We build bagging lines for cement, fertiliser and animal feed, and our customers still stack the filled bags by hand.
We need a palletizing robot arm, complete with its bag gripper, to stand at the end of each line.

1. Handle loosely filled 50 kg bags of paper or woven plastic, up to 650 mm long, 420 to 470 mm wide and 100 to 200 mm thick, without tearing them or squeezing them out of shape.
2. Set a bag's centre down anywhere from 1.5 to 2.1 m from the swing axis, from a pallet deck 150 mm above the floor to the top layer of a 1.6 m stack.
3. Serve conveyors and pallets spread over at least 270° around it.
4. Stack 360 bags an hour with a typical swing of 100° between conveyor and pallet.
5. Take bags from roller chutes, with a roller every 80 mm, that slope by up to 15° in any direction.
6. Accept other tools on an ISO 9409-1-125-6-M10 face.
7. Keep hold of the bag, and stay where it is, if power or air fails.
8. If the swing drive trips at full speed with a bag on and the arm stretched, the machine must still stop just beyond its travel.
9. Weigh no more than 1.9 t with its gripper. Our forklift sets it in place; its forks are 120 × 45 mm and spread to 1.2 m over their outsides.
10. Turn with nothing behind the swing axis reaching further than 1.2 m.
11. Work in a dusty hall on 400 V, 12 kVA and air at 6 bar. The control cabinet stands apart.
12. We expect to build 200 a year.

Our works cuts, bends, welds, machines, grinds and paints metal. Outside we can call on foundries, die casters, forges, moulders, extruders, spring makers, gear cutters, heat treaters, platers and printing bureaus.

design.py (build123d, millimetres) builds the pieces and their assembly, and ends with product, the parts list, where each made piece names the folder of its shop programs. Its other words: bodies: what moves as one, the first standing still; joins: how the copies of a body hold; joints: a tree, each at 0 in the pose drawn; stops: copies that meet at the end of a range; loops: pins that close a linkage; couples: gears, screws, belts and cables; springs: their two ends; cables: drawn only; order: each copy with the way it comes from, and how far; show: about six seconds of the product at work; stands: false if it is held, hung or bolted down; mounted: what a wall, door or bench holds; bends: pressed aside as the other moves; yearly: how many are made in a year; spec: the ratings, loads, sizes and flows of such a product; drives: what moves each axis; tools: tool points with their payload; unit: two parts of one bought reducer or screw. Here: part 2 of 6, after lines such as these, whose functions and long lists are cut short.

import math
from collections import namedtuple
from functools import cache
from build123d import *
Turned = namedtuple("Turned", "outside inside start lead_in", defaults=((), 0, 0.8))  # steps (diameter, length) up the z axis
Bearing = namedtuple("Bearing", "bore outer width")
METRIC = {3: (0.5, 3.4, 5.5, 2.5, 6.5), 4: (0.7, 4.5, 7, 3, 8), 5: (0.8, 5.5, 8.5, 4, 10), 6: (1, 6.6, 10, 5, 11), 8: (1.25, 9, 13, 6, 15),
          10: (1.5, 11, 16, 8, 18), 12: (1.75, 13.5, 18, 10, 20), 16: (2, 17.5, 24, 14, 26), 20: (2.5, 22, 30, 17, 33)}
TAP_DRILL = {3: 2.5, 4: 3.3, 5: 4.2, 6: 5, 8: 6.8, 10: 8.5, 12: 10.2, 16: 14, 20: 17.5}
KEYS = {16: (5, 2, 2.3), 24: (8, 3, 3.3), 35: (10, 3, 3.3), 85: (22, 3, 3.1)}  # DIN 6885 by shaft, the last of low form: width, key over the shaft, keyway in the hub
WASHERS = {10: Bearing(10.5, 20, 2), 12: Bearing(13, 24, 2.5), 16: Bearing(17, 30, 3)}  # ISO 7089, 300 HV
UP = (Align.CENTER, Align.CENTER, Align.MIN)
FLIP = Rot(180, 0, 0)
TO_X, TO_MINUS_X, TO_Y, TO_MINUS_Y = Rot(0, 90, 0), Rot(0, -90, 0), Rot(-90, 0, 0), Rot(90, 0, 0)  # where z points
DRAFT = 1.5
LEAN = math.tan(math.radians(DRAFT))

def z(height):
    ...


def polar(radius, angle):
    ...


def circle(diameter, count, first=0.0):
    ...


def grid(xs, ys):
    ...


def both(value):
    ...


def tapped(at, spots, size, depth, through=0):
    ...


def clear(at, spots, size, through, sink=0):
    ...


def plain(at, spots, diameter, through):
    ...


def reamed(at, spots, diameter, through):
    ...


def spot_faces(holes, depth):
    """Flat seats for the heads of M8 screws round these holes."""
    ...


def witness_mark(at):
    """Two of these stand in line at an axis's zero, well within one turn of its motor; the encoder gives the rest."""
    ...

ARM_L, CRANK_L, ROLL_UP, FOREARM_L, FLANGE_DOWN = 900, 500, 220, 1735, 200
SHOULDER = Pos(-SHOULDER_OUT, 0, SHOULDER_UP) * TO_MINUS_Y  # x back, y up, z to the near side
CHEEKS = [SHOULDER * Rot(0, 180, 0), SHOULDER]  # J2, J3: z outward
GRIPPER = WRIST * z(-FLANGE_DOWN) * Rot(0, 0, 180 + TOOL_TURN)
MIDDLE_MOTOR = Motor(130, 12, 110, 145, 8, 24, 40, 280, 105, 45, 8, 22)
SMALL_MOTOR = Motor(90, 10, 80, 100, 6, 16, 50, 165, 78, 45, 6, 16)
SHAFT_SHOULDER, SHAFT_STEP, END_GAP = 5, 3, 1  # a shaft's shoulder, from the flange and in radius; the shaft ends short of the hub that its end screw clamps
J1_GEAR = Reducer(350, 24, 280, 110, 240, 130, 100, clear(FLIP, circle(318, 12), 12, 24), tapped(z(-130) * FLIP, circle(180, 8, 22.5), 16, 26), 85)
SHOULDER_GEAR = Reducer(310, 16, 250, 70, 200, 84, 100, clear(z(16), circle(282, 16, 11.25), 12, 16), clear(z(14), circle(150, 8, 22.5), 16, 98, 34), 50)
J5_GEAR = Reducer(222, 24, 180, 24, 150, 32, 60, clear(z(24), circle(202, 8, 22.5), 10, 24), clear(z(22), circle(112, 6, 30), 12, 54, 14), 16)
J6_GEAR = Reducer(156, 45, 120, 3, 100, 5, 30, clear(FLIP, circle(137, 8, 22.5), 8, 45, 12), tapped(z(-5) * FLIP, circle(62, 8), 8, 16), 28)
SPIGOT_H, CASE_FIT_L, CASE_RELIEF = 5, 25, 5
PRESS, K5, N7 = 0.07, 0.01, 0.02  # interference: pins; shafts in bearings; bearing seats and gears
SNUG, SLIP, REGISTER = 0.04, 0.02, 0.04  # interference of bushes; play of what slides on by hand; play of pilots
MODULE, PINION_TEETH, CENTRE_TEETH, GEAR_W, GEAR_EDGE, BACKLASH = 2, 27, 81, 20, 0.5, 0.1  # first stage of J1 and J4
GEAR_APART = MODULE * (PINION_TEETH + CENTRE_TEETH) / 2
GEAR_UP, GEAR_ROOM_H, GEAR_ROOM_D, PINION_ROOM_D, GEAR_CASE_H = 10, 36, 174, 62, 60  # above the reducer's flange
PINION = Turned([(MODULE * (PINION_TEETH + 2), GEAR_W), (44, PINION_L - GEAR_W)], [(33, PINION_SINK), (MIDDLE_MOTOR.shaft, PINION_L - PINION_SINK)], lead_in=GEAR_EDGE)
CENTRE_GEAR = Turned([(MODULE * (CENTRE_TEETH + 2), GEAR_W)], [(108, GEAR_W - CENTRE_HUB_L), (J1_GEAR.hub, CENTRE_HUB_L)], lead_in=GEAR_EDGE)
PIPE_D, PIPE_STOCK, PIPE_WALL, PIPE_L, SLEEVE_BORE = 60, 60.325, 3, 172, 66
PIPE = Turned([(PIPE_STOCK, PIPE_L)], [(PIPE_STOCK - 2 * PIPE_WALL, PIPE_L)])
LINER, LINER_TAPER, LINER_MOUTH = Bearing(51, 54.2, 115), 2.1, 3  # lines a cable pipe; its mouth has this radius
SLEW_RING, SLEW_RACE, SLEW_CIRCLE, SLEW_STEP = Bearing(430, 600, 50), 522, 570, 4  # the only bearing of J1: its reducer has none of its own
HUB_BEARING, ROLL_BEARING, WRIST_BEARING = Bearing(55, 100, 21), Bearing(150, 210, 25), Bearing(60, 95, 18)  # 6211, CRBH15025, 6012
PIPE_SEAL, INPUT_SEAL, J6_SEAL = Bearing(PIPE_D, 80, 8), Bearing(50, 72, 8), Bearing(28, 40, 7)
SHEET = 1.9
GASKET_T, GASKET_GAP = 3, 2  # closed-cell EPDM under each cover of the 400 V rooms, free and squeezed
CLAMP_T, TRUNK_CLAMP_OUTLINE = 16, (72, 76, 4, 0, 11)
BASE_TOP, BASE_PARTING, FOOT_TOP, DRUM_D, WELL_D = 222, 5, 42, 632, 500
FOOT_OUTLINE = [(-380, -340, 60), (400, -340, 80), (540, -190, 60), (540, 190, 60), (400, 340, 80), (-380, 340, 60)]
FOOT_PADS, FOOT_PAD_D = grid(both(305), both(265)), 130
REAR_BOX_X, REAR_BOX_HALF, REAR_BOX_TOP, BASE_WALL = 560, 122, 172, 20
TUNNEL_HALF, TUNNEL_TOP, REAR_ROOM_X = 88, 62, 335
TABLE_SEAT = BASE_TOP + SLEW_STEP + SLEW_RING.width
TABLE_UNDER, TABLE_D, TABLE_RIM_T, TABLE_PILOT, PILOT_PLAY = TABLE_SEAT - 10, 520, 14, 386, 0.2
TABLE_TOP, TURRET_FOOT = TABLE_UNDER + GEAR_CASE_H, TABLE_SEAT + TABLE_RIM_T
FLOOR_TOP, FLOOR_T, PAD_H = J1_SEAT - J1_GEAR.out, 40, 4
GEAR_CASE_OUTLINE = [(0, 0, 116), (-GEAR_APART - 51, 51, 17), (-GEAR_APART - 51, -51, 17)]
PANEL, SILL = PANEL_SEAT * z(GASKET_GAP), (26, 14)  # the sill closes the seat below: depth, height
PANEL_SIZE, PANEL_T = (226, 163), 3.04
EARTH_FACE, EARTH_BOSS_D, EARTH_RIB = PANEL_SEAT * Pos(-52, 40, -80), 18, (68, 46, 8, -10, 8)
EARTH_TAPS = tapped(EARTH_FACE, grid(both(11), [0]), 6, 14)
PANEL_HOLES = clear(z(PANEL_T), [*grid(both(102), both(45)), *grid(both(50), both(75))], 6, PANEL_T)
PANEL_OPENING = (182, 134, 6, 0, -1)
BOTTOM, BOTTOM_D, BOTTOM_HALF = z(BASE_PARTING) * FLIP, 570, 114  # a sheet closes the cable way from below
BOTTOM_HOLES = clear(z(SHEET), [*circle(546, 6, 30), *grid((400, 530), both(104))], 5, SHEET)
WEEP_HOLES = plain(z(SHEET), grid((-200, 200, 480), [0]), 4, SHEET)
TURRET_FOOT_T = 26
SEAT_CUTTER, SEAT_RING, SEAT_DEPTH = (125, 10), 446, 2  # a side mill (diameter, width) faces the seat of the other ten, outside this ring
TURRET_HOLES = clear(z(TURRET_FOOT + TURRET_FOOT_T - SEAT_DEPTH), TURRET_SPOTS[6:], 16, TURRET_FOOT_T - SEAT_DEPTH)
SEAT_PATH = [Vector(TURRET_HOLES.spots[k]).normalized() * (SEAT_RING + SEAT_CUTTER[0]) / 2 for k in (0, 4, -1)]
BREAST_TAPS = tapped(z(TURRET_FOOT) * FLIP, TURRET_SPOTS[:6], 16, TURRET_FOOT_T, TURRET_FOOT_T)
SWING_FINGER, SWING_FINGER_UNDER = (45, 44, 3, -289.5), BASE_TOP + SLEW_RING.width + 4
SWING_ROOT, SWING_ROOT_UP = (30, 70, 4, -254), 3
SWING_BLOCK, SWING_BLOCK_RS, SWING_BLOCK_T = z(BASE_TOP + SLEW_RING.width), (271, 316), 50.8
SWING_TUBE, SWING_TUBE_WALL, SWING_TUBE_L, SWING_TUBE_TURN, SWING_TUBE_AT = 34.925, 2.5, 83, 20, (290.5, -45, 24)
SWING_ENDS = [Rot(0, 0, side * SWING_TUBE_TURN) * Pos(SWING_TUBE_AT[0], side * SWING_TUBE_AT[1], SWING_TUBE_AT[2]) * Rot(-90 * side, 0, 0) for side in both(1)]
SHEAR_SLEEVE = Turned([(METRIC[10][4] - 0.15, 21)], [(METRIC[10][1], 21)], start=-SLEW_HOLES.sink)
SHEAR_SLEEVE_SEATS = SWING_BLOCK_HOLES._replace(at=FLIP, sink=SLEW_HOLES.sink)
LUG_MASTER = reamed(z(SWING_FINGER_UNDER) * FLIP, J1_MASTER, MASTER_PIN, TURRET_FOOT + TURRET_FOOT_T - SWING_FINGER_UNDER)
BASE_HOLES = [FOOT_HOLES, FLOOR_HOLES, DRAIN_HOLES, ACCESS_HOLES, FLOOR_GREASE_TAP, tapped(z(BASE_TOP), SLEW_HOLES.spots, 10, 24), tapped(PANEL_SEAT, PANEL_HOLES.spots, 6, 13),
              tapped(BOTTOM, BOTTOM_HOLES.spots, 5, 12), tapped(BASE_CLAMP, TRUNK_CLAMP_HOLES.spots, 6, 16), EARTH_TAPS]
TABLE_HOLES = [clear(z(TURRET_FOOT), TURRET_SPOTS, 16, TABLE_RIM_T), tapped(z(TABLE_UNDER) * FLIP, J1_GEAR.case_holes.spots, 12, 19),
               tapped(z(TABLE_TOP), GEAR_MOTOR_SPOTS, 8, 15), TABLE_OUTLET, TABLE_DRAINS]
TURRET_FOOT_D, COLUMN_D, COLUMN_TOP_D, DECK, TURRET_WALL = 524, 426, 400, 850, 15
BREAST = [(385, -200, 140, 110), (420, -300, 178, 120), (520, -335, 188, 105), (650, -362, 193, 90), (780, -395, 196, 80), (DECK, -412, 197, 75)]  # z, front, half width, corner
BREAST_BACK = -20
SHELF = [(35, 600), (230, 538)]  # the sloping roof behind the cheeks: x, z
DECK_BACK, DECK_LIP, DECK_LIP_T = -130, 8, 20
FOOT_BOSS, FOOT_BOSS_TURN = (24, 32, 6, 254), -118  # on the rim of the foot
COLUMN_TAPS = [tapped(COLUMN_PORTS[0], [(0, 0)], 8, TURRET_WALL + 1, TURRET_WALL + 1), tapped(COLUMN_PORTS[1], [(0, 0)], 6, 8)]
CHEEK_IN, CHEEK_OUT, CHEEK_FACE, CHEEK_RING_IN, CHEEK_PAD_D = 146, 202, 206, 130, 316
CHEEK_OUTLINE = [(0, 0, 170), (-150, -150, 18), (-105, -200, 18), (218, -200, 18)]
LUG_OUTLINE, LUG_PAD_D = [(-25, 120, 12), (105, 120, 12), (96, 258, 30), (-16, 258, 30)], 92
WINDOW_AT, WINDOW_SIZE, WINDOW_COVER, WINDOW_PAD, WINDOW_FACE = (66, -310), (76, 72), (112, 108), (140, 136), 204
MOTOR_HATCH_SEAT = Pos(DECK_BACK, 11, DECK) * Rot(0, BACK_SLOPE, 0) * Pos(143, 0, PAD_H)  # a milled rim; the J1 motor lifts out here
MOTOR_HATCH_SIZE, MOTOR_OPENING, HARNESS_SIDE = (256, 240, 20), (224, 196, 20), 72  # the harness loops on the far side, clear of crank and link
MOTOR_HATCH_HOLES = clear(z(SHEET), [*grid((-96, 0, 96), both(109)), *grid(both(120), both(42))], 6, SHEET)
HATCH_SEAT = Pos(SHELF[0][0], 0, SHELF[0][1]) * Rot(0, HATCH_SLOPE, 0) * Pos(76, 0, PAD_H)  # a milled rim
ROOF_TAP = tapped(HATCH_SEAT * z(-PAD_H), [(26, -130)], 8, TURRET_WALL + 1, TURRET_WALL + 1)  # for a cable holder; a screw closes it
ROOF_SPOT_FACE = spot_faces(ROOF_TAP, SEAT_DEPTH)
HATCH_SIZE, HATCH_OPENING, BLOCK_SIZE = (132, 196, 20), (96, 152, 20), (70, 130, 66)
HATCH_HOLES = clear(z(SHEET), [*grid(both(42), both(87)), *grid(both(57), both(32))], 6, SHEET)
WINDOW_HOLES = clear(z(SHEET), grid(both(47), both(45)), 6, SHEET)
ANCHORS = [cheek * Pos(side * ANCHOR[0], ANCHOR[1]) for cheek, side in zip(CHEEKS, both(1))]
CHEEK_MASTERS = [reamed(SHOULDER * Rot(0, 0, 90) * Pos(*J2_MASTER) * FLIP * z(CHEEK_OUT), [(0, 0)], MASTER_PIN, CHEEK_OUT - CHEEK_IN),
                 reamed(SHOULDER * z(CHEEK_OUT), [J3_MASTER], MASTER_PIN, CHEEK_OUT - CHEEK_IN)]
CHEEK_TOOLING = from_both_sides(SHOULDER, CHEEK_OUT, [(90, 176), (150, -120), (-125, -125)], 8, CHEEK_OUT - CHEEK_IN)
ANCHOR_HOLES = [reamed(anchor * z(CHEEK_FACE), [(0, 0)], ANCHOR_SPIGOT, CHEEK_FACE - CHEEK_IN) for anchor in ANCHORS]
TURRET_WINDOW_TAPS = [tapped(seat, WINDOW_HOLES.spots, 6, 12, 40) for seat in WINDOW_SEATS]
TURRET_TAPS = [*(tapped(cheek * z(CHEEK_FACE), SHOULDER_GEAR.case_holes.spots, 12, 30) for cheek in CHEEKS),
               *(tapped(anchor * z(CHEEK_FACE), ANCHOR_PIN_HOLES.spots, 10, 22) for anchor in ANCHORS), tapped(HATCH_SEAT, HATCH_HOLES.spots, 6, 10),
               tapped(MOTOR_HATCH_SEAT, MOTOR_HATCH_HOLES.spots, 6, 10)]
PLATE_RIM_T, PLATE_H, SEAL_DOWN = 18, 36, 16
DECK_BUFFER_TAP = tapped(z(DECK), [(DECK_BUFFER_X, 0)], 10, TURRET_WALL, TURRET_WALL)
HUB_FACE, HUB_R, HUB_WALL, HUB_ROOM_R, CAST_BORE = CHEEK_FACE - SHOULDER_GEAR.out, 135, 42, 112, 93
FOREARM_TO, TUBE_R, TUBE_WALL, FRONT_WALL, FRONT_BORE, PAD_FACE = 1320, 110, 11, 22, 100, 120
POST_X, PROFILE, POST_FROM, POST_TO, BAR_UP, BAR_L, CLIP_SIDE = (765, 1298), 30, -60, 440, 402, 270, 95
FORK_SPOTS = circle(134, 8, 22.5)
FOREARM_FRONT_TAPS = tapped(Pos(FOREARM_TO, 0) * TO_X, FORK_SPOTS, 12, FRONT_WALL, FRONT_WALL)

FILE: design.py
FOREARM_SIDE, FOREARM_BOSSES, FOREARM_BOSS_D = z(-PAD_FACE) * FLIP, grid([230], both(33)), 22
PAD_SCREW_TAPS = tapped(FOREARM_SIDE, grid([620], both(34)), 8, 17)
PAD_SPOT_FACES = spot_faces(PAD_SCREW_TAPS, SEAT_DEPTH)
HAND_HOLE, HAND_HOLE_SIZE, HAND_COVER_SIZE = FOREARM_SIDE * Pos(1174, 0), (140, 50, 20), (200, 98, 10)
HAND_COVER_HOLES = clear(z(SHEET), grid((-90, 0, 90), both(39)), 5, SHEET)
FOREARM_PAD_TAPS = [tapped(FOREARM_SIDE, grid(POST_X, both(28)), 8, 17), tapped(FOREARM_SIDE, FOREARM_BOSSES, 8, 12), PAD_SCREW_TAPS, tapped(HAND_HOLE, HAND_COVER_HOLES.spots, 5, 12)]
FOREARM_TOOLING = clear(FOREARM_FRONT_TAPS.at, circle(146, 8), 8, FRONT_WALL, 7)

# ---------------------------------------------------------------- fork and wrist: from the wrist centre
FORK_ROOT, FORK_CROTCH, FORK_IN, FORK_FACE, FORK_WALL = FOREARM_TO - FOREARM_L, -236, 96, 124, 22
NEAR_R, FAR_R, ROOT_HALF, COVER_WALL = 86, 139, 96, 5
NEAR_COVER_H, FAR_COVER_H, COVER_BOSS_D, COVER_RAMP = 36, 66, 24, 80  # the cast roof clears the pulley screws by 4.7
FORK_ROOM = (154, 168)  # high, wide
J5_SEAT_D = J5_GEAR.body + 0.12  # the reducer lines up with the trunnion before its screws are tightened
J5_MOTOR_X, J5_PLATE_SIZE, J5_PLATE_T, J5_WINDOW = -325, (136, 142), 9.53, (122, 100)
PULLEY_TEETH, BELT_PITCH, BELT_W, BELT_T, PULLEY_W, PULLEY_FROM = (26, 34), 5, 15, 1.7, 20, 155  # 5MGT
PULLEY_DS = [teeth * BELT_PITCH / math.pi - 1.14 for teeth in PULLEY_TEETH]
J5_INPUT_TOP = PULLEY_FROM + PULLEY_W - END_GAP - FORK_FACE
J5_INPUT_TAP = tapped(z(J5_INPUT_TOP), [(0, 0)], SMALL_MOTOR.end_screw, 15)
BELT_TAKE_UP = 8  # slots in the motor's plate
FORK_HOLES = clear(Pos(FORK_ROOT + FORK_WALL - SEAT_DEPTH, 0) * TO_X, FORK_SPOTS, 12, FORK_WALL - SEAT_DEPTH)
FORK_BORE, FORK_SEAT = 92, (160, 8)  # a side mill passes this bore and faces the screws' seat behind it: diameter, width
NEAR_COVER_HOLES = clear(z(NEAR_COVER_H), [*grid([-216], both(40)), *grid([-280], both(75)), *grid([-348], both(75))], 6, NEAR_COVER_H, NEAR_COVER_H - 18)
FAR_COVER_HOLES = clear(z(FAR_COVER_H), [*grid([-380], both(86)), *grid([-170], both(109)), (128, 0)], 6, FAR_COVER_H, FAR_COVER_H - 38)
J5_PLATE_HOLES = clear(z(J5_PLATE_T), grid(both(45), both(61)), 8, J5_PLATE_T)
J5_PLATE_TAPS = tapped(z(J5_PLATE_T), circle(SMALL_MOTOR.circle, 4, 45), 6, J5_PLATE_T, J5_PLATE_T)
CROTCH_COVER = Pos(FORK_CROTCH, 0) * TO_X
CROTCH_COVER_SIZE, CROTCH_HOLES = (186, 188), clear(z(SHEET), grid(both(60), both(85)), 6, SHEET)
# Under the near cover the J6 leads lie in a flat coil, like a clock spring, between a clamp on the cheek and a drum on the trunnion. J5 winds it, and nothing twists
LEAD_CLAMP, LEAD_CLAMP_SIZE, LEAD_UPS = FLIP * Pos(-180, 0, FORK_FACE), (CLAMP_T, 40, 27), (20, 11)
LEAD_CLAMP_HOLES = clear(z(LEAD_CLAMP_SIZE[2]), grid([0], both(13)), 4, LEAD_CLAMP_SIZE[2], 5)
COIL_DRUM, COIL_SLOT, COIL_RS = Bearing(52, 60, 21), 16, (70, 70, 70, 70, 70, 66, 60)  # the coil's radius at each eighth of a turn, unwound
LEAD_INSERT, LEAD_INSERT_AT, LEAD_SPOTS = (35, CLAMP_T), 88, [(-11, 0), (-1, 0)]
FORK_TAPS = [tapped(LEAD_CLAMP, LEAD_CLAMP_HOLES.spots, 4, 10), tapped(z(FORK_FACE), J5_GEAR.case_holes.spots, 10, 24, FORK_FACE - FORK_IN), tapped(z(FORK_FACE), FAR_COVER_HOLES.spots, 6, 15),
             tapped(Pos(J5_MOTOR_X, 0, FORK_FACE), J5_PLATE_HOLES.spots, 8, 18), tapped(z(-FORK_FACE) * FLIP, NEAR_COVER_HOLES.spots, 6, 15), tapped(CROTCH_COVER, CROTCH_HOLES.spots, 6, 13)]
FORK_MARK = witness_mark(Pos(0, NEAR_R, -FORK_IN - 5) * TO_Y)
WRIST_HALF, WRIST_BARREL_R, WRIST_FOOT, WRIST_ROOM, WRIST_PILOT = FORK_FACE - J5_GEAR.out, 78, -112, 118, 152
WRIST_ROWS = [(WRIST_FOOT, 94), (-88, 94), (-60, 84), (20, 80), (62, 76)]  # z, radius
WRIST_RIBS = [(30, 24, [(60, -104, 0), (86, -104, 0), (86, 40, 20), (66, 60, 0), (60, 60, 0)]),
              (-44, 12, [(60, -96, 0), (76, -96, 0), (84, 30, 8), (60, 44, 0)])]  # on the front: y, thickness, outline in x and z
WRIST_HOLES = [*(plain(Rot(0, 0, 180 + a) * Pos(WRIST_ROWS[0][1], 0, WRIST_FOOT + 9) * TO_X, [(0, 0)], 8, 34) for a in both(22.5)),  # the motor's well drains to the rear
               witness_mark(Pos(WRIST_BARREL_R, WRIST_HALF - 5) * TO_X)]
TRUNNION_SEAT, TRUNNION_IN = 56, 32
TRUNNION = Turned([(TRUNNION_SEAT + PRESS, TRUNNION_IN), (WRIST_BEARING.bore + K5, J5_GEAR.out), (70, 6)], [(40, TRUNNION_IN + J5_GEAR.out + 6)], start=WRIST_HALF - TRUNNION_IN)
ADAPTER_T, ADAPTER_H = 18, 80
ADAPTER_FROM = WRIST_FOOT - ADAPTER_T
ADAPTER = Turned([(188, ADAPTER_T), (WRIST_PILOT - 0.05, SPIGOT_H), (114, ADAPTER_H - ADAPTER_T - SPIGOT_H)],
                 [(J6_GEAR.body, SPIGOT_H + 1), (J6_SEAL.bore + 6, ADAPTER_H - SEAL_DOWN - SPIGOT_H - 1), (J6_SEAL.outer, SEAL_DOWN - SPIGOT_H), (SMALL_MOTOR.pilot, SPIGOT_H)])
ADAPTER_HOLES = clear(FLIP, circle(170, 8), 8, ADAPTER_T, 9)
ADAPTER_MARK = witness_mark(Pos(ADAPTER.outside[0][0] / 2, 0, 5) * TO_X)
ADAPTER_TAPS = [tapped(FLIP, J6_GEAR.case_holes.spots, 8, 14, ADAPTER_T + SPIGOT_H), tapped(z(ADAPTER_H), circle(SMALL_MOTOR.circle, 4, 45), 6, 13)]
WRIST_TAPS = [tapped(z(WRIST_FOOT) * FLIP, ADAPTER_HOLES.spots, 8, 18), tapped(TO_MINUS_Y * z(WRIST_HALF), J5_GEAR.carrier_holes.spots, 12, 23)]
J6_SEAT = ADAPTER_FROM - J6_GEAR.flange_t
TOOL_FLANGE_T, TOOL_PILOT, TOOL_SPOTS, TOOL_DOWEL = FLANGE_DOWN + J6_SEAT - J6_GEAR.out, 80, circle(125, 6, 30), [(62.5, 0)]  # ISO 9409-1-125-6-M10
TOOL_FLANGE = Turned([(160, TOOL_FLANGE_T)], [(TOOL_PILOT, 6), (J6_GEAR.spigot, TOOL_FLANGE_T - 6)])
TOOL_FLANGE_HOLES = clear(z(6) * FLIP, J6_GEAR.carrier_holes.spots, 8, TOOL_FLANGE_T - 6, 8)
TOOL_FLANGE_TAPS = [tapped(FLIP, TOOL_SPOTS, 10, TOOL_FLANGE_T, TOOL_FLANGE_T), reamed(FLIP, TOOL_DOWEL, 10, TOOL_FLANGE_T)]
TOOL_FLANGE_MARK = witness_mark(Pos(-TOOL_FLANGE.outside[0][0] / 2, 0, TOOL_FLANGE_T - 5) * TO_MINUS_X)

# ---------------------------------------------------------------- gripper: from the tool flange; one half is given, on +x, in x and z
MOUNT_T, STEM_D, STEM_WALL, STEM_L = 12, 95.25, 5, 131
MOUNT = Turned([(158, MOUNT_T), (TOOL_PILOT - 0.05, SPIGOT_H)], [(72, MOUNT_T + SPIGOT_H)], start=-MOUNT_T)  # the press cylinder passes with its upper fitting and hose
MOUNT_HOLES, MOUNT_DOWEL = clear(z(-MOUNT_T) * FLIP, TOOL_SPOTS, 10, MOUNT_T), reamed(z(-MOUNT_T) * FLIP, TOOL_DOWEL, 10, MOUNT_T)
DOWEL_SLOT = (1, MOUNT_DOWEL.d + REGISTER)  # between centres, width: the pilot centres the stem flange, and the dowel in this radial slot only clocks it
STEM_FOOT_SPOTS = [polar(TOOL_DOWEL[0][0], a) for a in (60, 120, 240, 300)]
STEM_FOOT_HOLES = [plain(MOUNT_HOLES.at, TOOL_SPOTS, 18, MOUNT_T), tapped(MOUNT_HOLES.at, STEM_FOOT_SPOTS, 10, MOUNT_T, MOUNT_T), MOUNT_DOWEL]  # the flange's screws and their driver pass the first
YOKE_TOP, YOKE_T, YOKE_HALF_W, YOKE_END_HALF = -2 * MOUNT_T - STEM_L, 15.88, 86, 55
BEAM_TOP, BEAM, BEAM_L, BEAM_Y = YOKE_TOP - YOKE_T, 31.75, 540, 256
BEAM_Z = BEAM_TOP - BEAM / 2
YOKE_HOLES = clear(z(YOKE_T), grid(both(35), both(BEAM_Y)), 10, YOKE_T)
PRESS_SPOTS, TRAY_SPOTS = grid(both(14), both(80)), grid([-60], both(85))
YOKE_STEM_HOLES = clear(FLIP, STEM_FOOT_SPOTS, 10, YOKE_T)
YOKE_TAPS = [reamed(z(YOKE_T), TOOL_DOWEL, 10, YOKE_T), tapped(z(YOKE_T), PRESS_SPOTS + TRAY_SPOTS, 6, YOKE_T, YOKE_T)]
BEAM_TAPS = [tapped(z(BEAM / 2), grid(both(35), [0]), 10, 22, BEAM), tapped(Pos(-BEAM_L / 2, 0) * TO_MINUS_X, [(0, 0)], 8, 18)]
END_BAR, END_BAR_L, TRAY_T = 25.4, 550, 3.04
END_BAR_X, END_BAR_Z = -(BEAM_L + END_BAR) / 2, BEAM_TOP - TRAY_T - END_BAR / 2
END_BAR_HOLES = clear(Pos(-END_BAR / 2, 0, BEAM_Z - END_BAR_Z) * TO_MINUS_X, grid([0], both(BEAM_Y)), 8, END_BAR)
END_BAR_TAPS = tapped(z(END_BAR / 2), grid([0], both(85)), 6, 12)
BOX_X, BOX_SIZE, BOX_WALL, LID_H, GLAND_AT = -170, (150, 220, 80), 3, 12, (66, 52)
BOX_VENT, BOX_VENT_D = Pos(-44, -BOX_SIZE[1] / 2, 24) * TO_MINUS_Y, 20
VALVE_Y, VALVE_SIZE, VALVE_SPOTS, HOSE_HOLE = -30, (84, 110, 52), grid(both(30), both(40)), (56, -8, 62)
BOX_SPOTS, LID_SPOTS = [(x, y + VALVE_Y) for x, y in VALVE_SPOTS], grid(both(66), both(101))
TRAY_HOLES = [clear(FLIP, TRAY_SPOTS, 6, TRAY_T), clear(Pos(END_BAR_X, 0, TRAY_T), END_BAR_TAPS.spots, 6, TRAY_T), clear(Pos(BOX_X, 0) * Rot(0, 180, 0), BOX_SPOTS, 6, TRAY_T)]
VALVE_TAPS, LID_TAPS, LID_HOLES = tapped(FLIP, VALVE_SPOTS, 6, 12), tapped(z(BOX_SIZE[2]), LID_SPOTS, 4, 12), clear(z(LID_H), LID_SPOTS, 4, LID_H, 5)
# The bag's width: with its eight cap screws eased, each jaw slides 8 in or 25 out, and takes its cylinder along
SLIDER_X, SLIDER_L, SLIDER_W, SLIDER_Z, SLIDER_PLAY, SLIDER_CAP_T = 200, 88.9, 53.975, (-235, -171.5), 0.2, 12.7  # the beam stands 0.6 proud, so the cap squeezes it
SLIDER_CAP_HOLES = clear(z(SLIDER_CAP_T), grid(both(25), both(21.5)), 6, SLIDER_CAP_T)
SLIDER_CAP_TAPS = tapped(Pos(0, BEAM_Y, SLIDER_Z[1]), SLIDER_CAP_HOLES.spots, 6, 19)
SLIDER_FOOT_SPOTS = grid(both(30), [265])
SLIDER_FOOT_TAPS = tapped(z(SLIDER_Z[0]) * Rot(0, 180, 0), SLIDER_FOOT_SPOTS, 8, 18)
CROSS_SIZE, CROSS_T = (92, 566), 15.88
CROSS_UNDER = SLIDER_Z[0] - CROSS_T
PIVOT, SHAFT_D, SHAFT_HALF, PLATE_T, THICK_T, THIN_T = (134, -329), 25.4, 276, 12.7, 19.05, 6.35
JAW_ARM_Y, JAW_BUSH, BUSH_COLLAR = 213, Bearing(25.5, 31.75, THICK_T), 2.5
HANGER_Y = JAW_ARM_Y + PLATE_T / 2 + 0.2 + BUSH_COLLAR + THICK_T / 2
HANGER_OUTLINE = [(244, CROSS_UNDER, 0), (156, CROSS_UNDER, 0), (*PIVOT, 30), (200, -325, -22), (236, -292, 8)]
HANGER_HOLES = plain(z(THICK_T / 2), [(214, -284), (172, -286)], 8, THICK_T)  # they hold it while its top edge and its bore are milled
STAY_Y, STAY_TOP, KNEE, STAY_R, STAY_HOLE, KNEE_ROD_D, SIDE_X = 112, (228, -318), (182, -388), 19, 13, 22.225, 246
STAY_LUG_OUTLINE = [(246, CROSS_UNDER, 0), (194, CROSS_UNDER, 0), (*STAY_TOP, 18)]
STAY_OUTLINE = [(*KNEE, 17), (SIDE_X - 20, -465, -20), (SIDE_X, -575, 0), (SIDE_X + 22, -571, 4), (SIDE_X + 6, -448, 22)]
CYLINDER_Y, CYLINDER_FOOT, LEVER_L, JAW_SWING, CLEVIS_PIN = 168, (-90, -322), 58, 40, 12
LEVER_END = tuple(a + b for a, b in zip(PIVOT, polar(LEVER_L, 90 - JAW_SWING / 2)))
CYLINDER_L = math.dist(CYLINDER_FOOT, LEVER_END)
CYLINDER_SLOPE = math.degrees(math.atan2(LEVER_END[1] - CYLINDER_FOOT[1], LEVER_END[0] - CYLINDER_FOOT[0]))
CYLINDER_W, CYLINDER_BORE, CYLINDER_BODY, STROKE, PISTON_ROD = 75.5, 63, (45, 150), 40, 16  # ISO 21287, with its swivel flange
CLEVIS_W = 25
CYLINDER_PORT_IN, CYLINDER_SWITCH = 24, (24, 6, 4)  # the ports lie beside the lug; a magnetic switch tells that the jaw is open
OPEN_SWITCH = Pos(CYLINDER_BODY[1] - STROKE - 27, 18, -CYLINDER_W / 2) * FLIP
CYLINDER_LUG_OUTLINE = [(240, SLIDER_Z[0], 0), (234, -217, 6), (-76, -225, 30), (*CYLINDER_FOOT, 15), (-54, SLIDER_Z[0] - 14, -14)]  # from the jaw's own cross plate over its cylinder
LEVER_EYE, CYLINDER_LUG_EYE = (reamed(z(PLATE_T / 2), [spot], CLEVIS_PIN + 0.1, PLATE_T) for spot in (LEVER_END, CYLINDER_FOOT))
UNDER_CROSS = [((170, 230), both(HANGER_Y)), ((206, 234), both(STAY_Y))]  # screws of hangers and stay lugs: x, y
HANGER_TAPS, STAY_LUG_TAPS = (tapped(Pos(0, CROSS_UNDER) * TO_Y, grid(xs, [0]), 6, 18) for xs, _ in UNDER_CROSS)
CROSS_HANGER_HOLES, CROSS_STAY_HOLES = (clear(z(CROSS_T), grid(*spots), 6, CROSS_T, sink) for spots, sink in zip(UNDER_CROSS, (6.5, 0)))  # sunk under the sliders
CYLINDER_LUG_XS = (168, 198, 228)
CYLINDER_LUG_TAPS = tapped(Pos(0, SLIDER_Z[0]) * TO_MINUS_Y, grid(CYLINDER_LUG_XS, [0]), 6, 16)
CROSS_LUG_HOLES = clear(FLIP, grid(CYLINDER_LUG_XS, [CYLINDER_Y]), 6, CROSS_T)
CROSS_SLIDER_HOLES = clear(Pos(SLIDER_X, 0) * FLIP, [(x, side * y) for side in both(1) for x, y in SLIDER_FOOT_SPOTS], 8, CROSS_T)
STOP_Y, STOP_END, STOP_R, JAW_BUFFER, BUFFER_OUT = -266, (219, -400), 25, (40, 40, 8, 23), 13
CROSS_BUFFER_TAP = tapped(Pos(SLIDER_X, STOP_Y) * FLIP, [(0, 0)], 8, CROSS_T, CROSS_T)
CROSS_END_TAPS = tapped(Pos(SLIDER_X, CROSS_SIZE[1] / 2, CROSS_T / 2) * TO_Y, grid(both(14), [0]), 6, 15)
SENSOR_POST_OUTLINE = [(246, -236, 2), (154, -236, 2), (154, -262, 10), (180, -320, 30), (182, -434, 5), (224, -434, 5), (224, -320, 30), (246, -262, 10)]
SENSOR_AT, SENSOR_SIZE, LENS_DOWN = (194, -404), (22, 44, 22), 15  # its beam meets the shut jaw's arm 2 inside the trailing edge, and loses it within 2 degrees
SENSOR_TAPS = tapped(FLIP, grid([0], both(14)), 4, 9)
SENSOR_HOLES = clear(Pos(*SENSOR_AT, -PLATE_T / 2) * FLIP, SENSOR_TAPS.spots, 4, PLATE_T)
SENSOR_POST_HOLES = clear(Pos(SLIDER_X, CROSS_UNDER + CROSS_T / 2, -PLATE_T / 2) * FLIP, CROSS_END_TAPS.spots, 6, PLATE_T)
EAR, TIE_D, JAW_WINDOW = (322, -456), 22.225, (260, -447, 20)
TINE_X, TINE_BAR, TINE_BAR_WALL, TINE_BAR_L, TINE_BAR_Z = 274, 31.75, 3, 810, -613
BAR_OUT, BAR_TOP = TINE_X + TINE_BAR / 2, TINE_BAR_Z + TINE_BAR / 2
JAW_OUTLINE = [(*PIVOT, 28), (205, -530, -72), (266, BAR_TOP, 0), (BAR_OUT, BAR_TOP, 0), (BAR_OUT, BAR_TOP - 26, 0), (304, BAR_TOP - 26, 0), (364, -528, -60), (*EAR, 21), (306, -402, -30)]
TINE_D, TINE_Z, TINE_TIP, TINE_BEND, TINE_YS = 14.287, -675, 15, 30, [80 * (k - 4.5) for k in range(10)]
TINE_SCREW_HOLES = clear(z(TINE_BAR / 2), grid([0], TINE_YS), 8, TINE_BAR_WALL)
TINE_HOLES = plain(z(-TINE_BAR / 2) * FLIP, grid([0], TINE_YS), 14.5, TINE_BAR_WALL)
TINE_TAP = tapped(Pos(TINE_X, 0, BAR_TOP - TINE_BAR_WALL), [(0, 0)], 8, 11)
SIDE_L, SIDE_Z, SIDE_T, SIDE_SLOT = 790, (-655, -520), 6.35, (24, 50)
SIDE_HOLES = clear(FLIP, grid(both(STAY_Y), (535, 560)), 6, SIDE_T)
STAY_TAPS = tapped(Pos(SIDE_X, 0) * TO_MINUS_X, grid([0], (-535, -560)), 6, 12)
TIE_L, KNEE_ROD_L = 2 * JAW_ARM_Y - PLATE_T, 2 * (STAY_Y - THIN_T) - PLATE_T
TIE_TAPS, KNEE_ROD_TAPS = ([tapped(end * z(length / 2), [(0, 0)], size, 23) for end in (z(0), FLIP)] for length, size in ((TIE_L, 10), (KNEE_ROD_L, 12)))
STOP_SLOPE = math.degrees(math.atan2(STOP_END[1] - PIVOT[1], STOP_END[0] - PIVOT[0]))
STOP_PIN = Rot(0, 0, STOP_SLOPE) * TO_Y
STOP_PIN_HOLE = reamed(Pos(*PIVOT) * STOP_PIN * z(STOP_R), [(0, 0)], 6, 2 * STOP_R)
SHAFT_PIN_HOLE = reamed(z(-STOP_Y) * STOP_PIN * z(SHAFT_D / 2), [(0, 0)], 6, SHAFT_D)
PRESS_SIZE, PRESS_T, PRESS_Z, PRESS_STROKE, PRESS_BODY = (170, 250), 6.35, -375, 200, (-135, 150)  # reaches a bag 90 high
PRESS_HOLES = clear(FLIP, grid([0], both(20)), 6, PRESS_T)
PRESS_BARREL, PRESS_BORE, PRESS_CHAMBER = 44, 32, (PRESS_BODY[0] + 20, PRESS_BODY[0] + 34 + PRESS_STROKE)
# A throttle fitting at each end of the chamber: a straight one below, and in the stem a banjo whose hose runs down beside the barrel
PRESS_PORT_ZS, PRESS_FITTING, PRESS_HOSE_X, PRESS_WAY = (PRESS_CHAMBER[0] - 10, PRESS_CHAMBER[1] + 10), (11, 18), -28, 4
PRESS_PORTS = [Pos(-PRESS_BARREL / 2 - PRESS_FITTING[1], 0, PRESS_PORT_ZS[0]) * TO_MINUS_X, Pos(PRESS_HOSE_X, 0, PRESS_PORT_ZS[1] - PRESS_FITTING[1]) * FLIP]
PRESS_FOOT_TAPS = tapped(z(PRESS_Z - BEAM_TOP) * FLIP, PRESS_HOLES.spots, 6, 12, 12)
PRESS_FLANGE_HOLES = clear(z(-8) * FLIP, PRESS_SPOTS, 6, 8)
HALVES = [GRIPPER, GRIPPER * Rot(0, 0, 180)]


# ================================================================ outlines and features
def belt(posts):
    """The outline that runs anticlockwise round circles (x, y, radius); a negative radius is a hollow, 0 a corner."""
    runs = []
    for (x0, y0, r0), (x1, y1, r1) in zip(posts, [*posts[1:], posts[0]]):
        way = math.degrees(math.atan2(y1 - y0, x1 - x0) - math.acos((r0 - r1) / math.hypot(x1 - x0, y1 - y0)))
        runs.append((Vector(x0, y0) + polar(r0, way), Vector(x1, y1) + polar(r1, way), way))
    edges = []
    for (x, y, r), (_, arrive, way_in), (leave, onward, way_out) in zip(posts, [runs[-1], *runs], runs):
        if r:
            turn = (way_out - way_in) % 360 - (360 if r < 0 else 0)
            edges.append(Edge.make_three_point_arc(arrive, Vector(x, y) + polar(r, way_in + turn / 2), leave))
        edges.append(Edge.make_line(leave, onward))
    return Face(Wire(edges))


def rounded(corners):
    """A polygon, anticlockwise, with a radius at each corner (x, y, radius)."""
    posts = []
    for before, (x, y, r), after in zip([corners[-1], *corners], corners, [*corners[1:], corners[0]]):
        a, b = (Vector(p[0] - x, p[1] - y).normalized() for p in (before, after))
        centre = Vector(x, y) + (a + b) * (r / abs(a.cross(b).Z) if r else 0)
        posts.append((centre.X, centre.Y, math.copysign(r, b.cross(a).Z)))
    return belt(posts)


def oblong(width, height, radius, x=0.0, y=0.0):
    return rounded([(x + sx * width / 2, y + sy * height / 2, radius) for sx, sy in ((-1, -1), (1, -1), (1, 1), (-1, 1))])


def disc(diameter, x=0.0, y=0.0):
    return Face(Wire.make_circle(diameter / 2, Plane((x, y, 0))))


def prism(outline, low, high):
    return Solid.extrude(z(low) * outline, (0, 0, high - low))


def rod(diameter, low, high, x=0.0, y=0.0):
    return Solid.make_cylinder(diameter / 2, high - low, Plane((x, y, low)))


def slab(outline, low, high, edge=0.0, parting=0.0):
    """A cast plate or boss: the outline lies in the parting, the sides have draft, the edges a radius."""
    halves = []
    for height in (high - parting, low - parting):
        if height:
            with BuildPart() as half:
                extrude(outline, abs(height), taper=DRAFT)
                if edge:
                    fillet(half.faces().sort_by(Axis.Z)[-1].edges(), edge)
            halves.append(z(parting) * (half.part if height > 0 else half.part.mirror(Plane.XY)))
    return halves[0] + halves[1] if len(halves) > 1 else halves[0]


def opening(x, y, height, *sizes):
    """A cored window with round corners."""
    with BuildPart() as window:
        with Locations((x, y, height)):
            Box(*sizes)
        fillet(window.edges(), 14)
    return window.part


def smooth(rows, count=13):
    """Rows at even steps, on curves that pass through the given ones without overshooting them."""
    rates = [[(v - u) / (b[0] - a[0]) for u, v in zip(a, b)] for a, b in zip(rows, rows[1:])]
    slopes = [rates[0], *([2 * p * q / (p + q) if p * q > 0 else 0 for p, q in zip(a, b)] for a, b in zip(rates, rates[1:])), rates[-1]]
    for i in range(count):
        x = rows[0][0] + (rows[-1][0] - rows[0][0]) * i / (count - 1)
        k = sum(row[0] < x for row in rows[1:-1])
        h = rows[k + 1][0] - rows[k][0]
        t = (x - rows[k][0]) / h
        yield [(1 + 2 * t) * (1 - t) ** 2 * a + t * (1 - t) ** 2 * h * p + t * t * (3 - 2 * t) * b + t * t * (t - 1) * h * q for a, b, p, q in zip(rows[k], rows[k + 1], slopes[k], slopes[k + 1])]


def limb(rows, wall=0.0):
    """A smooth cast body along x through rows (x, y from, y to, half width, corner), parted at z = 0; with a wall, the room in it."""
    sections = []
    for x, y0, y1, half, corner in smooth(rows):
        y0, y1, half, corner = y0 + wall, y1 - wall, half - wall, corner - wall / 2
        lean = half * LEAN
        outline = rounded([(y0 + lean, -half, corner), (y1 - lean, -half, corner), (y1, 0, 0), (y1 - lean, half, corner), (y0 + lean, half, corner), (y0, 0, 0)])
        sections.append(Plane.YZ.offset(x) * outline.outer_wire())
    return Solid.make_loft(sections)


def spun(points):
    """A solid of revolution about z from its half section (radius, z)."""
    return Solid.revolve(Face(Wire.make_polygon([(r, 0, h) for r, h in points])), 360, Axis.Z)


def barrel(rows):
    """A solid of revolution about z from rows (z, radius)."""
    return spun([(0, rows[0][0]), *((r, h) for h, r in rows), (0, rows[-1][0])])


def contour(piece, inside=False):
    """The outside or the bore of a turned piece as (radius, z), with a lead-in chamfer on each outer corner."""
    steps, way, height, points = piece.inside if inside else piece.outside, -1 if inside else 1, piece.start, []
    for k, (d, length) in enumerate(steps):
        for other, at, along in ((k - 1, height, 1), (k + 1, height + length, -1)):
            rise = way * (d - steps[other][0]) / 2 if 0 <= other < len(steps) else d
            c = min(piece.lead_in, 0.6 * rise) if d and rise > 0 else 0
            points += [(d / 2 - way * c, at), (d / 2, at + along * c)][::along] if c else [(d / 2, at)]
        height += length
    return points


def turn(piece):
    """Revolves a turned piece in the open part."""
    outside = contour(piece)
    inside = contour(piece, True) or [(0, outside[0][1]), (0, outside[-1][1])]
    revolve(Face(Wire.make_polygon([(r, 0, h) for r, h in outside + inside[::-1]])), Axis.Z)


def bore(at, diameter, depth, lead_in=0.8):
    """Cuts a seat with a lead-in chamfer into the face at z = 0 of "at"."""
    r = diameter / 2
    add(at * spun([(0, -depth), (r, -depth), (r, -lead_in), (r + lead_in, 0), (0, 0)]), mode=Mode.SUBTRACT)


def drill_size(holes):
    return TAP_DRILL[holes.d] if holes.kind == "tap" else METRIC[holes.d][1] if holes.kind in ("clear", "washer") else holes.d


def sink_size(holes):
    return WASHERS[holes.d].outer + 1 if holes.kind == "washer" else METRIC[holes.d][4]


def drill(*patterns):
    """Cuts hole patterns in the open part. Threads are plain, at the major diameter; blind ones end in the tap drill's point."""
    cutters = []
    for holes in patterns:
        r = drill_size(holes) / 2
        depth = holes.through or holes.depth + (3 * METRIC[holes.d][0] if holes.kind == "tap" else 0)
        mouth, step = (holes.d / 2, holes.depth) if holes.kind == "tap" else (sink_size(holes) / 2, holes.sink) if holes.sink else (r, depth)
        rest = [(r, -step), (r, -depth)] if step < depth else []
        cutter = spun([(0, 0), (mouth, 0), (mouth, -step), *rest, (0, -depth - (0 if holes.through else 0.6 * r))])
        cutters += [holes.at * Pos(*spot) * cutter for spot in holes.spots]
    add(cutters, mode=Mode.SUBTRACT)


def seats(frame, *patterns):
    """Where the screws of hole patterns bear."""
    return [frame * holes.at * Pos(*spot, -holes.sink) for holes in patterns for spot in holes.spots]


def recesses(holes):
    """The cored seats of screw heads."""
    r = METRIC[holes.d][4] / 2 + 1
    return [place * barrel([(0, r), (holes.sink + 4, r + 1)]) for place in seats(z(0), holes)]


def turned_piece(piece, *patterns):
    with BuildPart() as part:
        turn(piece)
        if patterns:
            drill(*patterns)
    return part.part


def plate_piece(outline, thickness, *patterns, centred=False):
    with BuildPart() as part:
        extrude(z(-thickness / 2 if centred else 0) * outline, thickness, dir=(0, 0, 1))
        if patterns:
            drill(*patterns)
    return part.part


def gasket_piece(outline, window, holes):
    with BuildPart() as gasket:
        with BuildSketch():
            add(oblong(*outline))
            add(oblong(*window), mode=Mode.SUBTRACT)
            with Locations(*holes.spots):
                Circle(drill_size(holes) / 2, mode=Mode.SUBTRACT)
        extrude(amount=GASKET_T)
    return gasket.part


def cable_ways(at, diameters, spots, length):
    return [plain(at, [spot], d, length) for d, spot in zip(diameters, spots)]


def eyes(thickness, diameter, *spots):
    """Plain holes through a plate that lies about z = 0."""
    return plain(z(thickness / 2), list(spots), diameter, thickness)


def tube_piece(outer, inner, length):
    with BuildPart() as part:
        Cylinder(outer / 2, length, align=UP)
        Hole(inner / 2)
    return part.part


def key(shaft, low, high, keyway=False):
    """A DIN 6885 key on the +x side of a shaft, or its keyway in the hub."""
    width, proud, deep = KEYS[shaft]
    return Solid.make_box(shaft / 2 + (deep if keyway else proud), width, high - low, Plane((0, -width / 2, low)))


# ================================================================ base, table, turret
@cache
def base_casting():
    with BuildPart() as base:
        add(slab(rounded(FOOT_OUTLINE), BASE_PARTING, FOOT_TOP, 6, BASE_PARTING))
        add(slab(disc(DRUM_D), BASE_PARTING, BASE_TOP + SPIGOT_H, 0, BASE_PARTING))
        add(slab(oblong(REAR_BOX_X, 2 * REAR_BOX_HALF, 9, REAR_BOX_X / 2), BASE_PARTING, REAR_BOX_TOP, 4, BASE_PARTING))
        add([slab(disc(FOOT_PAD_D, *pad), 0, BASE_PARTING, 0, BASE_PARTING) for pad in FOOT_PADS])
        # the reducer's well, and under its floor the cable way to the rear box
        add(slab(disc(WELL_D + 16), FLOOR_TOP - PAD_H, BASE_TOP + SPIGOT_H, 10, BASE_TOP + SPIGOT_H), mode=Mode.SUBTRACT)
        add(slab(disc(J1_GEAR.carrier + 6), FLOOR_TOP - PAD_H, FLOOR_TOP, 0, FLOOR_TOP - PAD_H))
        add(slab(disc(WELL_D + 20), 0, FLOOR_TOP - FLOOR_T, 10), mode=Mode.SUBTRACT)
        add(slab(oblong(REAR_ROOM_X + 40, 2 * TUNNEL_HALF - 20, 12, REAR_ROOM_X / 2 + 20), 0, TUNNEL_TOP, 8), mode=Mode.SUBTRACT)
        add(slab(oblong(REAR_BOX_X, 2 * TUNNEL_HALF + 6, 14, REAR_ROOM_X + REAR_BOX_X / 2 - 30), 0, REAR_BOX_TOP - BASE_WALL, 6), mode=Mode.SUBTRACT)
        add(slab(disc(CAST_BORE), FLOOR_TOP - FLOOR_T, FLOOR_TOP, 0, FLOOR_TOP), mode=Mode.SUBTRACT)
        # the sill under the panel, and the earth bosses on their rib
        sill = [(-SILL[0], 0, 0), (0, 0, 0), (-SILL[1] * LEAN, SILL[1], 0), (-SILL[0], SILL[1], 4)]
        add(Pos(REAR_BOX_X, 0, BASE_PARTING) * TO_MINUS_Y * prism(rounded(sill), *both(TUNNEL_HALF + 8)))
        add([EARTH_FACE * prism(oblong(*EARTH_RIB), -PAD_H - BASE_WALL, -PAD_H), *(EARTH_FACE * rod(EARTH_BOSS_D, -PAD_H, 0, *spot) for spot in EARTH_TAPS.spots)])
    return base.part


def make_base():
    with BuildPart() as base:
        add(base_casting())
        bore(z(BASE_TOP + SPIGOT_H), SLEW_RING.outer, SPIGOT_H)
        bore(z(FLOOR_TOP), J1_GEAR.spigot, SPIGOT_H + 1)
        drill(*BASE_HOLES)
    return base.part

def make_bottom_cover():
    with BuildPart() as cover:
        with BuildSketch():
            Circle(BOTTOM_D / 2)
            add(oblong(REAR_BOX_X, 2 * BOTTOM_HALF, 6, REAR_BOX_X / 2))
        extrude(amount=SHEET)
        drill(BOTTOM_HOLES, WEEP_HOLES)
    return cover.part


def make_swing_stop():
    with BuildPart() as block:
        with BuildSketch():
            Polygon(*((end * Pos(x, 0)).position for end, xs in zip(SWING_ENDS, ((-60, 80), (80, -60))) for x in xs), align=None)
            Circle(SWING_BLOCK_RS[1], mode=Mode.INTERSECT)
            Circle(SWING_BLOCK_RS[0], mode=Mode.SUBTRACT)
        extrude(amount=SWING_BLOCK_T)
        drill(SHEAR_SLEEVE_SEATS)
    return block.part


def make_swing_buffer():
    return tube_piece(SWING_TUBE, SWING_TUBE - 2 * SWING_TUBE_WALL, SWING_TUBE_L)


def make_shear_sleeve():
    return turned_piece(SHEAR_SLEEVE)


def gear_room(under):
    """Cuts the cast room of a centre gear into the open part."""
    add(slab(disc(GEAR_ROOM_D), under, under + GEAR_ROOM_H, 3, under), mode=Mode.SUBTRACT)


def gear_seats(under, pinion_depth):
    """Cuts the seats of the motor and of the pipe's seal, and the pinion's room, into the open part."""
    top = z(under + GEAR_CASE_H)
    bore(top * Pos(-GEAR_APART, 0), MIDDLE_MOTOR.pilot, SPIGOT_H)
    add(top * rod(PINION_ROOM_D, -pinion_depth, 0, -GEAR_APART), mode=Mode.SUBTRACT)
    bore(top, PIPE_SEAL.outer, PIPE_SEAL.width + 1)
    add(top * rod(SLEEVE_BORE, GEAR_ROOM_H - GEAR_CASE_H, 0), mode=Mode.SUBTRACT)


@cache
def table_casting():
    with BuildPart() as table:
        turn(Turned([(SLEW_RING.bore - REGISTER, TABLE_SEAT - TABLE_UNDER), (TABLE_D, TABLE_RIM_T), (TABLE_PILOT - PILOT_PLAY, SPIGOT_H)], start=TABLE_UNDER, lead_in=0))
        add(slab(belt(GEAR_CASE_OUTLINE), TURRET_FOOT, TABLE_TOP, 0, TURRET_FOOT))
        gear_room(TABLE_UNDER)
    return table.part


def make_table():
    with BuildPart() as table:
        add(table_casting())
        pilots = [e for e in table.edges().filter_by(GeomType.CIRCLE) if e.radius > TABLE_PILOT / 2 - 1 and not TABLE_SEAT - 1 < e.center().Z < TURRET_FOOT + 1]
        chamfer([e for e in pilots if e.is_closed], 0.8)
        bore(z(TABLE_UNDER) * FLIP, J1_GEAR.body, SPIGOT_H + 1)
        gear_seats(TABLE_UNDER, GEAR_CASE_H)
        drill(*TABLE_HOLES)
    return table.part


def breast_section(front, half, corner, back=BREAST_BACK):
    return rounded([(front, 0, 0), (front + 12, -half, corner), (back, -half, 0), (back, half, 0), (front + 12, half, corner)])


def column(wall=0.0):
    """The turret's round column with the breast that carries the shoulder, under its sloping roofs; with a wall, the room in it."""
    rows = [*((h + 0.75 * wall, *section) for h, *section in BREAST[:2]), *BREAST[2:-1], (DECK - wall, *BREAST[-1][1:])]
    sections = [z(h) * breast_section(front + wall, half - wall, corner - wall) for h, front, half, corner in rows]
    (x0, z0), (x1, z1) = SHELF
    with BuildPart() as body:
        loft(sections, ruled=True)
        add(barrel([(TURRET_FOOT + TURRET_FOOT_T, COLUMN_D / 2 - wall), (DECK - wall, COLUMN_TOP_D / 2 - wall)]))
        roof = rounded([(x0 - wall, z0 - wall * 0.75, 0), (x1, z1 - wall * 1.05, 0), (x1, DECK + 1, 0), (x0 - wall, DECK + 1, 0)])
        add(TO_MINUS_Y * prism(roof, *both(COLUMN_D)), mode=Mode.SUBTRACT)
        if wall:
            slope = rounded([(DECK_BACK - 1.3 * wall, DECK, 0), (x0 - 0.8 * wall, z0 - 0.75 * wall, 0), (x0, DECK, 0)])
            add(TO_MINUS_Y * prism(slope, *both(COLUMN_D)), mode=Mode.SUBTRACT)
    return body.part


@cache
def turret_solid():
    with BuildPart() as turret:
        add(column())
        add(rod(TURRET_FOOT_D, TURRET_FOOT, TURRET_FOOT + TURRET_FOOT_T))
        add(prism(oblong(*SWING_ROOT), TURRET_FOOT + SWING_ROOT_UP, TURRET_FOOT + TURRET_FOOT_T))
        add(prism(oblong(*SWING_FINGER), SWING_FINGER_UNDER, TURRET_FOOT + TURRET_FOOT_T))
        add(Rot(0, 0, FOOT_BOSS_TURN) * prism(oblong(*FOOT_BOSS), TURRET_FOOT + SWING_ROOT_UP, TURRET_FOOT + TURRET_FOOT_T))
        add(prism(breast_section(BREAST[-1][1] - DECK_LIP, BREAST[-1][2] + 2, BREAST[-1][3], -320), DECK - DECK_LIP_T, DECK))
        add(SHOULDER * slab(belt(CHEEK_OUTLINE), *both(CHEEK_OUT), 5))
        add(SHOULDER * slab(rounded(LUG_OUTLINE), *both(CHEEK_OUT - 1), 4))
        add(SHOULDER * slab(oblong(*WINDOW_PAD, 20, *WINDOW_AT), *both(WINDOW_FACE), 4))
        gap = rounded([(-600, DECK, 0), (DECK_BACK, DECK, 0), (*SHELF[0], 0), (300, SHELF[0][1], 0), (300, 1400, 0), (-600, 1400, 0)])
        add(TO_MINUS_Y * prism(gap, *both(CHEEK_IN)), mode=Mode.SUBTRACT)
        add([seat * prism(oblong(*size), -PAD_H - 1, 0) for seat, size in ((HATCH_SEAT, HATCH_SIZE), (MOTOR_HATCH_SEAT, MOTOR_HATCH_SIZE))])
        for cheek, anchor in zip(CHEEKS, ANCHORS):
            add(cheek * rod(CHEEK_PAD_D - 24, CHEEK_RING_IN, CHEEK_IN))
            add(cheek * slab(disc(CHEEK_PAD_D), CHEEK_OUT - 6, CHEEK_FACE, 0, CHEEK_OUT - 6))
            add(anchor * slab(disc(LUG_PAD_D), CHEEK_OUT - 6, CHEEK_FACE, 0, CHEEK_OUT - 6))
    return turret.part


@cache
def turret_room():
    with BuildPart() as room:
        add(column(TURRET_WALL))
        add(rod(TABLE_PILOT - 7, TURRET_FOOT - 10, TURRET_FOOT + TURRET_FOOT_T))
        add(SHOULDER * prism(oblong(*WINDOW_SIZE, 12, *WINDOW_AT), *both(WINDOW_FACE + 10)))
        add(HATCH_SEAT * prism(oblong(*HATCH_OPENING), -25 - PAD_H, 5))
        add(MOTOR_HATCH_SEAT * prism(oblong(*MOTOR_OPENING), -25 - PAD_H, 5))
        add(SHOULDER * rod(SHOULDER_GEAR.body - 6, *both(CHEEK_FACE + 10)))
    return room.part


def make_turret():
    with BuildPart() as turret:
        add(turret_solid())
        add(turret_room(), mode=Mode.SUBTRACT)
        bore(z(TURRET_FOOT) * FLIP, TABLE_PILOT, SPIGOT_H + 1)
        with BuildSketch(TURRET_HOLES.at):
            SlotArc(Edge.make_three_point_arc(*SEAT_PATH), SEAT_CUTTER[0])
        extrude(amount=SEAT_CUTTER[1], mode=Mode.SUBTRACT)
        for cheek in CHEEKS:
            bore(cheek * z(CHEEK_FACE), SHOULDER_GEAR.body, CASE_FIT_L + 2)
        drill(TURRET_HOLES, BREAST_TAPS, DECK_BUFFER_TAP, ROOF_TAP, LUG_MASTER, *CHEEK_MASTERS, *COLUMN_TAPS, *ANCHOR_HOLES, *CHEEK_TOOLING, *TURRET_WINDOW_TAPS, *TURRET_TAPS)
        drill(ROOF_SPOT_FACE)
    return turret.part


def spur_gear(teeth, blank, shaft):
    pitch, pressure = MODULE * teeth / 2, math.radians(20)
    base, root, tip = pitch * math.cos(pressure), pitch - 1.25 * MODULE, pitch + MODULE

    def half_tooth(r):
        roll = math.acos(min(base / r, 1))
        return math.degrees((math.pi * MODULE / 2 - BACKLASH) / (2 * pitch) + math.tan(pressure) - pressure - math.tan(roll) + roll)

    radii = [root, pitch - 0.6 * MODULE, pitch, pitch + MODULE / 2, tip]
    with BuildPart() as gear:
        edges = []
        for k in range(teeth):
            rising, falling = ([Vector(polar(r, 360 * k / teeth + side * half_tooth(r))) for r in radii] for side in both(1))
            edges += [Edge.make_spline(rising), Edge.make_line(rising[-1], falling[-1]), Edge.make_spline(falling[::-1]),
                      Edge.make_line(falling[0], polar(root, 360 * (k + 1) / teeth - half_tooth(root)))]
        extrude(Face(Wire(edges)), GEAR_W, dir=(0, 0, 1))
        for d, length in blank.outside[1:]:
            turn(Turned([(d, GEAR_W + length)], lead_in=GEAR_EDGE))
        inside = contour(blank, True)
        add(barrel([(h, r) for r, h in inside]), mode=Mode.SUBTRACT)
        add(key(shaft, 0, inside[-1][1], keyway=True), mode=Mode.SUBTRACT)
    return gear.part


def make_pinion():
    return spur_gear(PINION_TEETH, PINION, MIDDLE_MOTOR.shaft)


def make_centre_gear():
    return spur_gear(CENTRE_TEETH, CENTRE_GEAR, J1_GEAR.hub)


def make_cable_pipe():
    with BuildPart() as pipe:
        turn(PIPE)
        Cylinder(PIPE_D / 2, PIPE_L, align=UP, mode=Mode.INTERSECT)
    return pipe.part


def make_pipe_liner():
    """Its collar lies on the pipe's end at z = 0."""
    inner, outer, tip = LINER.bore / 2, LINER.outer / 2, -LINER.width
    section = [(inner - LINER_TAPER, tip, 0), (outer - LINER_TAPER, tip, 0.5), (outer, 0, 0), (outer + LINER_MOUTH - 0.1, 0, 0), (outer + LINER_MOUTH, LINER_MOUTH, 0), (inner, LINER_MOUTH, LINER_MOUTH)]
    with BuildPart() as liner:
        revolve(Plane.XZ * rounded(section), Axis.Z)
    return liner.part


def make_panel_gasket():
    return gasket_piece((*PANEL_SIZE, 6), PANEL_OPENING, PANEL_HOLES)


def make_hatch_gasket():
    return gasket_piece(HATCH_SIZE, HATCH_OPENING, HATCH_HOLES)


def make_motor_hatch_gasket():
    return gasket_piece(MOTOR_HATCH_SIZE, MOTOR_OPENING, MOTOR_HATCH_HOLES)


def make_window_gasket():
    return gasket_piece((*WINDOW_COVER, 8), (*WINDOW_SIZE, 12), WINDOW_HOLES)
